Our line crews keep asking for a decent way to take a copper tap off an aluminium main. They put copper straight into aluminium clamps, and the joint corrodes and runs hot a few years later. I want us to make a copper-aluminium parallel groove clamp for bare 10 kV distribution lines. The main is stranded aluminium or steel-cored aluminium to IEC 61089, 16 to 120 mm2 (5.1 to 14.2 mm across). The tap is stranded copper to IEC 60228 class 2, 16 to 95 mm2 (5.1 to 12.5 mm). One clamp has to take any pairing of those, so crews carry one type.

It gets fitted up a pole, on a main that's already strung and can't be cut or threaded through. The fitter has one free hand and one ordinary spanner, 200 mm long, and shouldn't need more than 150 N on it. Opening the clamp wide enough for the biggest main mustn't leave loose pieces to drop. It should carry 250 A continuously and survive a 9 kA fault for one second. The tap isn't under line tension, but on the larger sizes neither conductor should slip below a 4 kN pull. Think rain, sun, frost and 25 years of being ignored.

Please keep it under 100 mm long and 0.4 kg, because it hangs on the line. We expect to sell 100,000 a year, and I'd like the factory cost at about 2.50 euros. How you make it and who supplies what is up to you.

## Design

## What the pairings and the pole demand

Three things drive the layout.

- **Uneven conductors.** A 14.2 mm main may lie beside a 5.1 mm tap, or a 5.1 mm main beside a 12.5 mm tap. Whatever presses on both must tilt a long way.
- **Copper against aluminium in rain.** Each conductor should bear on its own metal. The boundary between the metals belongs in a sealed joint made in the factory.
- **One hand, no loose pieces.** The main enters from the side, and the clamp opens without coming apart.

The 4 kN slip load sets the clamping force. The clamp is bare and wholly at line potential, so it needs no insulation. Its aluminium stays unanodised, since an anodic film would insulate the contacts.

## Choosing the layout

| Question | Chosen | Alternative | Why the alternative loses |
|---|---|---|---|
| Copper side | Copper liners in an aluminium body | Whole body in copper | The aluminium pieces weigh some 165 g; at 3.3 times the density they alone reach 0.54 kg |
| Number of bolts | Three | Two, or four | Two hold only 3.7 kN at 22 N·m; four at this spacing make the clamp 116 mm long |
| Upper jaw | Three separate caps | One long cap | A long cap can't settle separately at each bolt |
| Tilt | Arched cap under a hollow pad, with a flared slot | Round 11 mm hole through a 12 mm cap | The hole stops the cap on the bolt at under 5° |
| Lower thread | Tapped in the base | Nuts underneath | Nuts need a second tool and can drop |

The base carries the main on one side of the bolts and the tap on the other, with a land between. Bolts stand 29.5 mm apart and caps are 27.5 mm long, which leaves 2 mm between caps and makes the base 86.5 mm long.

## Enough grip from one spanner

An M10 bolt at 22 N·m gives 22 / (0.2 × 0.010) = 11 kN. On a 200 mm spanner that is 110 N of hand force; 25 N·m takes 125 N.

The conductors lie about 14 and 12.7 mm from the bolt and share its force nearly equally. Tilt shifts the balance, and I estimate the smaller share at 42 %, or 4.6 kN. With two faces, three bolts and friction of 0.2, slip begins at 4.6 × 2 × 3 × 0.2 = 5.5 kN.

The bolt's stress is 11,000 / 58 = 190 MPa, against a yield of 340 MPa in class 4.8. An M8 would reach 300 MPa before torsion. The split spring washer is pressed flat at this load, so it follows the aluminium's creep only once most of the preload has gone.

## Letting the caps tilt

With the clamp empty, the jaws stand 3.5 mm apart on the aluminium side and 4.0 mm on the copper side. The largest main therefore lifts its side of the cap 10.7 mm, while the thinnest tap lifts the other 1.1 mm. Over about 26.6 mm, that is a tilt of some 20°. The opposite pairing needs about 15°.

The cap's back is an arc of 20.5 mm radius about a point on the bolt's axis. It turns under the pad's matching hollow, so the washers stay square to the bolt. The 10.5 mm wide slot flares upward and stops the cap on the shank at 22° and 16°. On the smallest pair the cap still clears the land by 1.0 mm. The conductors, not the land, take the force.

## Opening without coming apart

Ten turns raise a bolt 15 mm. The fitter then lifts the cap and tilts its nose up, which opens 15 mm between nose and wall for the 14.2 mm main. There a thin nut near the bolt's tip meets the rib and ends the travel. The thread is crushed beyond the nut, so that it can't run off. It takes no clamping force and needs no spanner.

A 45 mm bolt without a stop would have 7.4 mm of thread left at that point, and some five turns more could drop it on whoever stands below. A 60 mm bolt would leave only 3.2 mm under the rib for the 5 mm nut, so the bolts are 65 mm long. The extra length and the nuts add some 50 g a clamp. The model lacks anything to hold the raised caps open and close them behind the main.

The thread runs 19.2 mm through land and rib, and the bolt fills all of it on any conductors. Taking half the thread's cylinder in shear, π × 10 × 19.2 × 0.5 × 139 MPa gives 42 kN, nearly four times the preload.

## The wing under the copper

This is the base's most loaded section. The tap may settle about 1.6 mm outside the liner's middle, so 5.6 kN acts some 6.5 mm from the root. The root is 6.5 mm deep, and each bolt has 28.8 mm of its length: 36.4 N·m / 203 mm³ = 180 MPa, and about 205 MPa at 25 N·m. A 5 mm root would reach 300 MPa. 6063-T6 yields near 170 MPa, so the profiles are 6061-T6, with 240 MPa. Should the tap take the larger share, 58 % or 6.4 kN, the stress is 205 MPa, and 233 MPa at 25 N·m. That is too near yield, so the root must be deepened.

For the cap, I treat the bolt force as a line load at mid-span. That gives 73 N·m on the 17 × 11.9 mm left beside the slot, or 182 MPa. The pad spreads the load, so the real figure is lower.

## Keeping the two metals apart

Copper liners sit in dovetailed channels. Their backs and flanks carry 10 µm of tin and bed in zinc-loaded joint compound; the outer lip is then crimped over them. Their working faces stay bare copper. Lengthwise teeth, 0.35 mm deep, in the base's two grooves and on the cap liners break the conductors' oxide.

The base's least section on the current path is about 400 mm². Even if it carried everything, that is 0.63 A/mm² at 250 A. At 9 kA it is 23 A/mm², which warms the aluminium by less than 10 K in one second. The caps give a second path.

## Profiles instead of forgings

Every shaped piece has one section along the conductors. At 100,000 clamps a year, and 300,000 caps, extrusion dies pay back quickly and produce the teeth, arcs and dovetails directly. Forging can't release the undercut channels, so they would need milling, for which 2.50 euros a clamp leaves little room. Common die-casting alloys yield below the stress in the wing.

| Piece | Count | Material | Process | What it asks of the shape |
|---|---|---|---|---|
| Base | 1 | Aluminium 6061-T6 | Extrude, saw, drill, tap, tumble, crimp | One section; lip extruded 0.4 mm open |
| Cap | 3 | Aluminium 6061-T6 | Extrude, saw, mill slot, tumble, crimp | One section; round slot ends |
| Pad | 3 | Aluminium 6061-T6 | Extrude, saw, drill, tumble | Flat top for the drill |
| Base insert | 1 | Copper ETP | Draw, saw, tumble, tin | Lengthwise teeth; flanks to grip |
| Cap insert | 3 | Copper ETP | Draw, part off, tumble, tin | As above |
| M10 × 65 bolt, ISO 4017, class 4.8 | 3 | Zinc-plated steel | Bought | Standard length |
| M10 thin nut, ISO 4035, as the bolt's stop | 3 | Zinc-plated steel | Bought | Standard size |
| Flat washer, ISO 7089 | 3 | Zinc-plated steel | Bought | Standard size |
| Split spring washer, M10 | 3 | Zinc-plated spring steel | Bought | Standard size |

## Putting it together

1. Brush the channels under joint compound, slide the inserts in and crimp the lips.
2. Set the caps on the base, copper facing copper.
3. Add pad, flat washer and spring washer to each cap.
4. Start the bolts in their threads, check that the caps move freely, then run the bolts in finger tight.
5. Run a thin nut up each bolt from below until it stands 15 mm under the rib, then crush the thread beyond it.

## Check against the brief

| Target | Verdict |
|---|---|
| Any pairing of the listed sizes | Met: tilt 22° and 16° against about 20° and 15° needed |
| Side entry of a 14.2 mm main | Met: 15 mm opening |
| No loose pieces when opened | Met: the stop nut ends the bolt's travel at ten turns, with the base's thread still full |
| One free hand | Missed: nothing holds the three raised caps up. Before release they need something to hold them open, nose up, until the main is in, and then close them behind it so that the clamp can't slip off; a fitter must then hang and tighten it one-handed |
| One 200 mm spanner, 150 N | Met: 110 N, or 125 N at 25 N·m |
| 4 kN without slip | 5.5 kN calculated when new; losing 27 % of the preload to creep leaves 4 kN. Friction and lasting preload to be tested; disc springs must replace the split washers if too little remains |
| 250 A; 9 kA for one second | Sections suffice; contacts to be tested |
| Bare 10 kV line | Met: no insulation needed |
| 25 years outdoors | Not shown: the usual 8 µm of zinc plating, losing at least 0.7 µm a year in moderately corrosive air, lasts some 11 years at most. The steel pieces need a thicker coating, with threads to suit; joints to be tested |
| Under 100 mm long | Met: 86.5 mm |
| Under 0.4 kg | Met as drawn: 0.38 kg, about two fifths of it bolts; what holds the caps open and the other changes must together add under 20 g |
| 2.50 euros | Not costed; sawn profiles, thin copper liners and standard fasteners serve it, but their prices and the assembly time must be added up |

These weak spots stay open:

- The 0.6 mm corner radius in the base's copper channel concentrates the wing's stress, and I expect a little local yielding at 25 N·m. It must be enlarged, and the wing's root deepened.
- Only 1.25 mm of aluminium stands beside the thread in the rib. Its bursting stress must be worked out, or the rib widened.
- The cap has 0.84 mm between its slot and the insert's channel. That wall needs a stress check under crimping and clamping.
- The slot's end lies open beside the pad, so rain can reach the bolt. A wider pad must cover it.

design.py (build123d, millimetres) builds the pieces and their assembly, and ends with product, the parts list, where each made piece names the folder of its shop programs. Its other words: bodies: what moves as one, the first standing still; joins: how the copies of a body hold; joints: a tree, each at 0 in the pose drawn; after: joints that move first; holds_by: the pair that keeps a setting, or hand, or load; stops: copies that meet at the end of a range; order: each copy with the way it comes from, and how far; show: about six seconds of the product at work; stands: false if it is held, hung or bolted down; set: formed after fitting; slack: loose by nature, but captive; yearly: how many are made in a year; spec: the ratings, loads, sizes and flows of such a product; tools: tool points with their payload.

FILE: design.py
"""Three-bolt copper-aluminium parallel groove clamp: aluminium 16 to 120 mm2 beside copper 16 to 95 mm2, in any pairing."""
from math import asin, cos, degrees, radians, sin, tan

from build123d import *

# Sections lie in (x, z): x from the bolts' axis, z from the underside of the rib. The conductors run along y.

BOLTS = 3
BOLT_SPACING = 29.5
CAP_LENGTH = 27.5
BASE_LENGTH = (BOLTS - 1) * BOLT_SPACING + CAP_LENGTH
BOLT_Y = [(k - (BOLTS - 1) / 2) * BOLT_SPACING for k in range(BOLTS)]
EDGE_R = 0.6
TOOTH_DEPTH, TOOTH_PITCH = 0.35, 1.2

# Bolt, ISO 4017 class 4.8
BOLT_D, THREAD_PITCH = 10, 1.5
BOLT_LENGTH = 65
HEAD_FLATS, HEAD_HEIGHT = 16, 6.4
HEAD_FACE_D, HEAD_CHAMFER = 14.6, 30
TIP_CHAMFER = 0.6
NUT_HEIGHT = 5  # stop nut, ISO 4035, as wide across flats as the head
HEAD_TURNS = (30, 34, 48)
CLEARANCE_D = 11  # ISO 273 medium

# Flat washer, ISO 7089, and spring washer, GB/T 93
WASHER_BORE, WASHER_D, WASHER_T = 10.5, 20, 2
SPRING_BORE, SPRING_T = 10.6, 2.6
SPRING_FREE, SPRING_FITTED = 5.2, 4.9  # finger tight; a spanner presses it flat
SPRING_SPLIT = 10  # degrees
SPRING_EDGE_R = 0.4
SPLIT_TURNS = (340, 257, 350)

# Base
RIB_WIDTH, RIB_HEIGHT, RIB_R = 12.5, 8.4, 1
WING_ROOT = (RIB_WIDTH / 2, 7)  # the wing under the copper thickens toward the rib, to bear 6 kN a bolt
BELLY_R = 12
BELLY = (-11, RIB_HEIGHT + BELLY_R)
GROOVE_R = 7.5  # for IEC 61089 conductors 5.1 to 14.2 across
GROOVE = (-14, 21.5)
GROOVE_FURROWS, TEETH_MIDDLE = 12, 258
WALL_TOP, WALL_BEVEL, WALL_TIP_R = 25.5, 1.5, 0.4  # the bevel leads the conductor in
LAND_RIGHT, LAND_TOP = 5.2, 19.2
SHOULDER_R = 1.5
BASE_LIP_R, BASE_LIP_START, BASE_LIP_END = 4, -84, 75
BASE_LIP = (19, RIB_HEIGHT + BASE_LIP_R)
CRIMP_ROOT = (19.5, 15.4)  # the furrow that the crimping wedge leaves along the lip

# Copper inserts, for IEC 60228 class 2 conductors 5.1 to 12.5 across
BASE_INSERT_WIDTH, BASE_INSERT_X, BASE_INSERT_Z = 11.5, 12.1, 13.6
CAP_INSERT_WIDTH, CAP_INSERT_X, CAP_INSERT_Z = 9, 13.2, 21  # it stands back, to leave a wall of 0.8 beside the bolt's slot
BASE_INSERT_R, BASE_INSERT_FURROWS = 12, 7
CAP_INSERT_R, CAP_INSERT_FURROWS = 8.5, 5
INSERT_HEIGHT, INSERT_WEB = 2.6, 1.7
DOVETAIL = 0.4
LIP_OPEN = 0.4  # play beside the insert before the lip is crimped
BEAD_R = 0.7  # bead on the cap's lip that the crimp presses flat

# Cap
TILT, BACK_TILT = 22, 16  # for the thinnest copper beside the thickest aluminium, and the other way round
CROWN, CROWN_R = (0, 11), 20.5  # one arc about a point of the bolt's axis, so that the pad stays square at every tilt
CROWN_TOP = CROWN[1] + CROWN_R
CROWN_START, CROWN_END = 50, 150
NOSE_R, NOSE_TIP_R = 6, 0.8
FLUTE_R, FLUTE_DEPTH, FLUTE_ANGLE = 1.5, 0.3, 170  # shallow flute along the nose
FLANK_LENGTH, FLANK_ANGLE, FLANK_BLEND_R = 4.6, 12, 7
CAP_LIP_R, CAP_LIP_END = 3.6, -70
JAW_Z = 16.7
JAW_GROOVE, JAW_GROOVE_R, JAW_END = (GROOVE[0], 7.5), 10, 117
LAND_GAP = 0.4
SLOT_WIDTH = 10.5  # crosswise and flared upward by the two tilts, so that its end lies open beside the pad

# Saddle pad, alike both ways round; it stands square to the bolt, as it does when tightened
PAD_WIDTH, PAD_LENGTH, PAD_TOP = 20, 23, 34.9
PAD_DEPTH, PAD_SIDE_ANGLE, PAD_EDGE_R, PAD_HEEL_R = 5, 83, 0.4, 4

SPRING_Z = PAD_TOP + WASHER_T
HEAD_Z = SPRING_Z + SPRING_FITTED
RIB_Z = BOLT_LENGTH - HEAD_Z  # the rib's underside above the bolts' tips
LIFT = 15  # the thickest main then passes in from the side, and the stop nuts meet the rib
BACK_OFF = 360 * LIFT / THREAD_PITCH
NUT_Z = RIB_Z - LIFT - NUT_HEIGHT
ON_FACE = (Align.CENTER, Align.CENTER, Align.MIN)


def polar(centre, radius, angle):
    return centre[0] + radius * cos(radians(angle)), centre[1] + radius * sin(radians(angle))


def corners(sketch, *points):
    return [sketch.vertices().sort_by_distance(point)[0] for point in points]


def furrow_angles(radius, count, middle=270):
    """Where the vee furrows between the lengthwise teeth lie in a round groove."""
    return [middle + (k - (count - 1) / 2) * degrees(TOOTH_PITCH / radius) for k in range(count)]


def insert_furrows(radius, count):
    return [polar((0, INSERT_WEB + radius), radius + TOOTH_DEPTH, angle) for angle in furrow_angles(radius, count)]


def rise_angle(centre, radius, z):
    """The angle above the horizontal at which a circle reaches height z."""
    return degrees(asin((z - centre[1]) / radius))


def recess_flank(z):
    """The point at height z on the cap's recess, clear of the groove's side."""
    return polar(GROOVE, GROOVE_R - LAND_GAP, rise_angle(GROOVE, GROOVE_R - LAND_GAP, z))


def land_shoulder(z):
    """The point at height z on the land's 45 degree shoulder toward the copper."""
    return LAND_RIGHT + LAND_TOP - z, z


def slot_centres(z):
    """The x of the slot's two round ends at height z. They lie along the bolt at full tilt."""
    return [side * ((z - CROWN[1]) * tan(tilt) + BOLT_D / 2 / cos(tilt) - SLOT_WIDTH / 2)
            for side, tilt in ((-1, radians(TILT)), (1, radians(BACK_TILT)))]


def dovetail(x, width, floor, mouth, crimped=True):
    """An insert's dovetail from the outer lip inward. The lip is extruded open and crimped shut after fitting."""
    inner, outer = x - width / 2, x + width / 2 + (0 if crimped else LIP_OPEN)
    return [(outer - DOVETAIL, mouth), (outer, floor), (inner, floor), (inner + DOVETAIL, mouth)]


def base_section(crimped=True):
    rib = [(-RIB_WIDTH / 2, RIB_HEIGHT), (-RIB_WIDTH / 2, 0), (RIB_WIDTH / 2, 0), WING_ROOT]
    seat = dovetail(BASE_INSERT_X, BASE_INSERT_WIDTH, BASE_INSERT_Z, BASE_INSERT_Z + INSERT_HEIGHT, crimped)
    shoulder = [land_shoulder(LAND_TOP + LAND_RIGHT - seat[-1][0]), land_shoulder(LAND_TOP)]
    furrow = [CRIMP_ROOT] if crimped else []
    inside = 180 - rise_angle(GROOVE, GROOVE_R, WALL_TOP - WALL_BEVEL)
    outside = 180 - rise_angle(BELLY, BELLY_R, WALL_TOP)
    with BuildSketch() as section:
        with BuildLine():
            belly = CenterArc(BELLY, BELLY_R, outside, 270 - outside)
            lip = CenterArc(BASE_LIP, BASE_LIP_R, BASE_LIP_START, BASE_LIP_END - BASE_LIP_START)
            groove = CenterArc(GROOVE, GROOVE_R, inside, 360 + rise_angle(GROOVE, GROOVE_R, LAND_TOP) - inside)
            Polyline(belly @ 1, *rib, lip @ 0)
            Polyline(lip @ 1, *furrow, *seat, *shoulder, groove @ 1)
            Line(groove @ 0, belly @ 0)
        make_face()
        fillet(corners(section, *rib[1:]), RIB_R)
        fillet(corners(section, rib[0], groove @ 1, *seat[1:3]), EDGE_R)
        fillet(corners(section, groove @ 0, belly @ 0), WALL_TIP_R)
        fillet(corners(section, *shoulder), SHOULDER_R)
        for angle in furrow_angles(GROOVE_R, GROOVE_FURROWS, TEETH_MIDDLE):
            with Locations(polar(GROOVE, GROOVE_R + TOOTH_DEPTH, angle)):
                Rectangle(TOOTH_PITCH, TOOTH_PITCH, rotation=angle + 135, align=Align.MIN, mode=Mode.SUBTRACT)
    return section.sketch


def cap_section(crimped=True):
    nose_centre = polar(CROWN, CROWN_R - NOSE_R, CROWN_END)
    flank_end = polar(polar(CROWN, CROWN_R, CROWN_START), FLANK_LENGTH, -FLANK_ANGLE)
    lip_centre = polar(flank_end, CAP_LIP_R, 270 - FLANK_ANGLE)
    mouth, roof = CAP_INSERT_Z - INSERT_HEIGHT, LAND_TOP + LAND_GAP
    recess = [land_shoulder(mouth), land_shoulder(roof), recess_flank(roof), recess_flank(JAW_Z)]
    seat = dovetail(CAP_INSERT_X, CAP_INSERT_WIDTH, CAP_INSERT_Z, mouth, crimped)
    jaw_start = rise_angle(JAW_GROOVE, JAW_GROOVE_R, JAW_Z)
    with BuildSketch() as section:
        with BuildLine():
            lip = CenterArc(lip_centre, CAP_LIP_R, CAP_LIP_END, 90 - FLANK_ANGLE - CAP_LIP_END)
            crown = CenterArc(CROWN, CROWN_R, CROWN_START, CROWN_END - CROWN_START)
            nose = CenterArc(nose_centre, NOSE_R, CROWN_END, 180 - CROWN_END)
            jaw = CenterArc(JAW_GROOVE, JAW_GROOVE_R, jaw_start, JAW_END - jaw_start)
            Line(lip @ 1, crown @ 0)
            Polyline(lip @ 0, *seat, *recess, jaw @ 0)
            Line(jaw @ 1, nose @ 1)
        make_face()
        fillet(corners(section, crown @ 0), FLANK_BLEND_R)
        fillet(corners(section, jaw @ 1), NOSE_TIP_R)
        fillet(corners(section, jaw @ 0, *recess[1:], *seat[1:3]), EDGE_R)
        with Locations(polar(nose_centre, NOSE_R + FLUTE_R - FLUTE_DEPTH, FLUTE_ANGLE)):
            Circle(FLUTE_R, mode=Mode.SUBTRACT)
        if not crimped:
            with Locations(polar(seat[0], BEAD_R, 0)):
                Circle(BEAD_R)
    return section.sketch


def pad_section():
    with BuildSketch() as section:
        with Locations((0, PAD_TOP - PAD_DEPTH / 2)):
            Trapezoid(PAD_WIDTH, PAD_DEPTH, PAD_SIDE_ANGLE, rotation=180)
        fillet(section.vertices(), PAD_EDGE_R)
        with Locations(CROWN):
            Circle(CROWN_R, mode=Mode.SUBTRACT)
        fillet(section.vertices().sort_by_distance(CROWN)[:2], PAD_HEEL_R)
    return section.sketch


def insert_section(width, radius, count):
    with BuildSketch() as section:
        Polygon(*reversed(dovetail(0, width, 0, INSERT_HEIGHT)), align=None)
        fillet(section.vertices().group_by(Axis.Y)[0], EDGE_R)
        with Locations((0, INSERT_WEB + radius)):
            Circle(radius, mode=Mode.SUBTRACT)
        with Locations(*insert_furrows(radius, count)):
            Rectangle(TOOTH_PITCH, TOOTH_PITCH, rotation=45, align=Align.MIN, mode=Mode.SUBTRACT)
    return section.sketch


def make_base(crimped=True):
    with BuildPart() as base:
        with BuildSketch(Plane.XZ):
            add(base_section(crimped))
        extrude(amount=BASE_LENGTH / 2, both=True)
        with Locations(*[(0, y, LAND_TOP) for y in BOLT_Y]):
            Hole(BOLT_D / 2)  # tapped ISO 261 M10 through land and rib
    return base.part


def make_cap(crimped=True):
    with BuildPart() as cap:
        with BuildSketch(Plane.XZ):
            add(cap_section(crimped))
        extrude(amount=CAP_LENGTH / 2, both=True)
        for z in (JAW_Z, PAD_TOP):  # the bolt's slot
            left, right = slot_centres(z)
            with BuildSketch(Plane.XY.offset(z)), Locations(((left + right) / 2, 0)):
                SlotCenterToCenter(right - left, SLOT_WIDTH)
        loft(ruled=True, mode=Mode.SUBTRACT)
    return cap.part


def make_pad():
    with BuildPart() as pad:
        with BuildSketch(Plane.XZ):
            add(pad_section())
        extrude(amount=PAD_LENGTH / 2, both=True)
        with Locations((0, 0, PAD_TOP)):
            Hole(CLEARANCE_D / 2)
    return pad.part


def make_base_insert():
    with BuildPart() as insert:
        with BuildSketch(Plane.XZ):
            add(insert_section(BASE_INSERT_WIDTH, BASE_INSERT_R, BASE_INSERT_FURROWS))
        extrude(amount=BASE_LENGTH / 2, both=True)  # one strip from end to end
    return insert.part


def make_cap_insert():
    with BuildPart() as insert:
        with BuildSketch(Plane.XZ):
            add(insert_section(CAP_INSERT_WIDTH, CAP_INSERT_R, CAP_INSERT_FURROWS))
        extrude(amount=CAP_LENGTH / 2, both=True)  # one in each cap and as long as it
    return insert.part


def make_bolt():
    with BuildPart() as bolt:
        with BuildSketch():
            RegularPolygon(HEAD_FLATS / 2, 6, major_radius=False)
        extrude(amount=HEAD_HEIGHT)
        Cone(HEAD_FACE_D / 2 + HEAD_HEIGHT / tan(radians(HEAD_CHAMFER)), HEAD_FACE_D / 2, HEAD_HEIGHT, align=ON_FACE, mode=Mode.INTERSECT)
        with BuildSketch():
            Circle(BOLT_D / 2)
        extrude(amount=-BOLT_LENGTH)
        chamfer(bolt.edges().sort_by(Axis.Z)[0], TIP_CHAMFER)
    return bolt.part


def make_stop_nut():
    wide = HEAD_FACE_D / 2 + NUT_HEIGHT / tan(radians(HEAD_CHAMFER))
    with BuildPart() as nut:
        with BuildSketch():
            RegularPolygon(HEAD_FLATS / 2, 6, major_radius=False)
        extrude(amount=NUT_HEIGHT)
        Cone(wide, HEAD_FACE_D / 2, NUT_HEIGHT, align=ON_FACE, mode=Mode.INTERSECT)
        Cone(HEAD_FACE_D / 2, wide, NUT_HEIGHT, align=ON_FACE, mode=Mode.INTERSECT)
        Hole(BOLT_D / 2)
    return nut.part


def make_flat_washer():
    with BuildPart() as washer:
        Cylinder(WASHER_D / 2, WASHER_T, align=ON_FACE)
        Hole(WASHER_BORE / 2)
    return washer.part


def make_spring_washer():
    """One left-hand turn of square wire, its ends pressed between the flat washer and the head."""
    radius, rise = (SPRING_BORE + SPRING_T) / 2, SPRING_FREE - SPRING_T
    start = (SPRING_FITTED - rise) / 2
    with BuildPart() as washer:
        with BuildLine():
            Helix(rise * 360 / (360 - SPRING_SPLIT), rise, radius, center=(0, 0, start), lefthand=True)
        with BuildSketch(Plane.XZ), Locations((radius, start)):
            RectangleRounded(SPRING_T, SPRING_T, SPRING_EDGE_R)
        sweep(is_frenet=True)
        Box(WASHER_D, WASHER_D, SPRING_FITTED, align=ON_FACE, mode=Mode.INTERSECT)
    return washer.part


if __name__ == "__main__":
    cap, cap_insert, pad = make_cap(), make_cap_insert(), make_pad()
    flat_washer, spring_washer, bolt, stop_nut = make_flat_washer(), make_spring_washer(), make_bolt(), make_stop_nut()
    assembly = Compound(children=[
        Location((0, 0, RIB_Z)) * make_base(),  # Base-1
        Location((BASE_INSERT_X, 0, RIB_Z + BASE_INSERT_Z)) * make_base_insert(),  # Base insert-1
        *[Location((0, y, RIB_Z)) * cap for y in BOLT_Y],  # Cap
        *[Location((CAP_INSERT_X, y, RIB_Z + CAP_INSERT_Z), (0, 180, 0)) * cap_insert for y in BOLT_Y],  # Cap insert
        *[Location((0, y, RIB_Z)) * pad for y in BOLT_Y],  # Pad
        *[Location((0, y, RIB_Z + PAD_TOP)) * flat_washer for y in BOLT_Y],  # Flat washer
        *[Location((0, y, RIB_Z + SPRING_Z), turn) * spring_washer for y, turn in zip(BOLT_Y, SPLIT_TURNS)],  # Spring washer
        *[Location((0, y, RIB_Z + HEAD_Z), turn) * bolt for y, turn in zip(BOLT_Y, HEAD_TURNS)],  # Bolt
        *[Location((0, y, NUT_Z)) * stop_nut for y in BOLT_Y],  # Stop nut
    ])

STATIONS = dict(enumerate(BOLT_Y, 1))


def each(piece):
    return [f"{piece}-{n}" for n in STATIONS]


def all_to(joint, value):
    return {f"{joint} {n}": value for n in STATIONS}


product = {
    "name": "Copper-aluminium parallel groove clamp",
    "yearly": 100000,
    "pieces": {
        "Base": {"folder": "base", "material": "aluminium 6061-T6", "finish": "aluminium", "set": True},
        "Cap": {"folder": "cap", "material": "aluminium 6061-T6", "finish": "aluminium", "set": True},
        "Pad": {"folder": "pad", "material": "aluminium 6061-T6", "finish": "aluminium"},
        "Base insert": {"folder": "base_insert", "material": "copper ETP", "finish": "copper"},
        "Cap insert": {"folder": "cap_insert", "material": "copper ETP", "finish": "copper"},
        "Bolt": {"bought": f"ISO4017 M{BOLT_D}x{BOLT_LENGTH}", "finish": "zinc steel"},  # class 4.8, which the name leaves out
        "Flat washer": {"bought": f"ISO7089 M{BOLT_D}", "finish": "zinc steel"},
        "Spring washer": {"bought": "split spring washer M10, GB/T 93, 2.6 square, 5.2 high when free",
                          "material": "spring steel", "finish": "zinc steel", "grams": 2},
        "Stop nut": {"bought": "thin hexagon nut M10, ISO 4035, 5 high", "material": "steel", "finish": "zinc steel", "grams": 5},
    },
    "bodies": {
        "base": ["Base-1", "Base insert-1"],
        **{f"bolt {n}": [f"Bolt-{n}", f"Stop nut-{n}"] for n in STATIONS},
        **{f"saddle {n}": [f"Pad-{n}", f"Flat washer-{n}", f"Spring washer-{n}"] for n in STATIONS},
        **{f"cap {n}": [f"Cap-{n}", f"Cap insert-{n}"] for n in STATIONS},
    },
    # The inserts' tinned backs bed in zinc-loaded joint compound, which the crimp presses into the seams
    "joins": [["Base-1", "Base insert-1", "crimp"], *[[f"Cap-{n}", f"Cap insert-{n}", "crimp"] for n in STATIONS],
              *[[f"Bolt-{n}", f"Stop nut-{n}", "crimp"] for n in STATIONS]],  # the bolt's thread is crushed beyond the nut
    "joints": [joint for n, y in STATIONS.items() for joint in (
        {"name": f"screw {n}", "type": "screw", "on": "base", "moves": f"bolt {n}", "at": [0, y, RIB_Z + LAND_TOP], "axis": [0, 0, 1],
         "pitch": THREAD_PITCH, "range": [0, BACK_OFF]},
        {"name": f"lift {n}", "type": "slide", "on": "base", "moves": f"saddle {n}", "at": [0, y, RIB_Z + PAD_TOP], "axis": [0, 0, 1],
         "range": [0, LIFT], "after": {f"screw {n}": BACK_OFF}, "holds_by": "hand"},
        {"name": f"tilt {n}", "type": "hinge", "on": f"saddle {n}", "moves": f"cap {n}", "at": [CROWN[0], y, RIB_Z + CROWN[1]], "axis": [0, 1, 0],
         "range": [-BACK_TILT, TILT], "after": {f"screw {n}": BACK_OFF, f"lift {n}": LIFT}, "holds_by": "load",
         "slack": True},  # no pin: the cap rocks loosely under its pad, captive on the bolt, until the conductors seat it
    )],
    "stops": [stop for n in STATIONS for stop in (
        # Finger tight: a spanner turns the bolt one and a half turns further, until the spring washer is flat
        {"joint": f"screw {n}", "at": 0, "between": [f"Bolt-{n}", f"Spring washer-{n}"]},
        {"joint": f"screw {n}", "at": BACK_OFF, "between": [f"Stop nut-{n}", "Base-1"]},
        {"joint": f"lift {n}", "at": 0, "between": [f"Cap-{n}", "Base-1"]},
        {"joint": f"lift {n}", "at": LIFT, "between": [f"Spring washer-{n}", f"Bolt-{n}"]},
        {"joint": f"tilt {n}", "at": -BACK_TILT, "between": [f"Cap-{n}", f"Bolt-{n}"]},
        {"joint": f"tilt {n}", "at": TILT, "between": [f"Cap-{n}", f"Bolt-{n}"]},
    )],
    "order": [
        {"put": ["Base-1"]},
        {"put": ["Base insert-1"], "from": [0, -1, 0], "travel": BASE_LENGTH},
        *[step for n in STATIONS for step in (
            {"group": f"lined cap {n}", "steps": [{"put": [f"Cap-{n}"]}, {"put": [f"Cap insert-{n}"], "from": [0, -1, 0], "travel": CAP_LENGTH}]},
            {"put": [f"@lined cap {n}"], "from": [0, 0, 1], "travel": LIFT},
        )],
        *[{"put": each(piece), "from": [0, 0, 1], "travel": BOLT_LENGTH} for piece in ("Pad", "Flat washer", "Spring washer", "Bolt")],
        {"put": each("Stop nut"), "from": [0, 0, -1], "travel": RIB_Z},
    ],
    "show": [
        {"move": all_to("screw", BACK_OFF), "seconds": 2},
        {"move": all_to("lift", LIFT), "seconds": 0.7},
        {"move": all_to("tilt", TILT), "seconds": 0.7},
        {"move": all_to("tilt", -BACK_TILT), "seconds": 0.8},
        {"move": all_to("tilt", 0), "seconds": 0.4},
        {"move": all_to("screw", 0) | all_to("lift", 0), "seconds": 2},
    ],
    "stands": False,  # it hangs on the conductors
    "spec": {
        "volts": 10000, "amps": 250, "hz": 50, "ka": 9, "watts_lost": 1.3, "cooling": "AN", "grams": 380,
        "mates": [["Base-1", "IEC 61089 conductor, 16 to 120 mm2"], ["Base insert-1", "IEC 60228 conductor, 16 to 95 mm2"]],
        "swap": {"pull": [0, 0, -1], "grip": "Base-1", "release": "bolts", "live": False, "tools": True},
        "loads": [{"joint": f"screw {n}", "newton_metres": 22} for n in STATIONS],  # 11 kN a bolt, after friction
    },
}
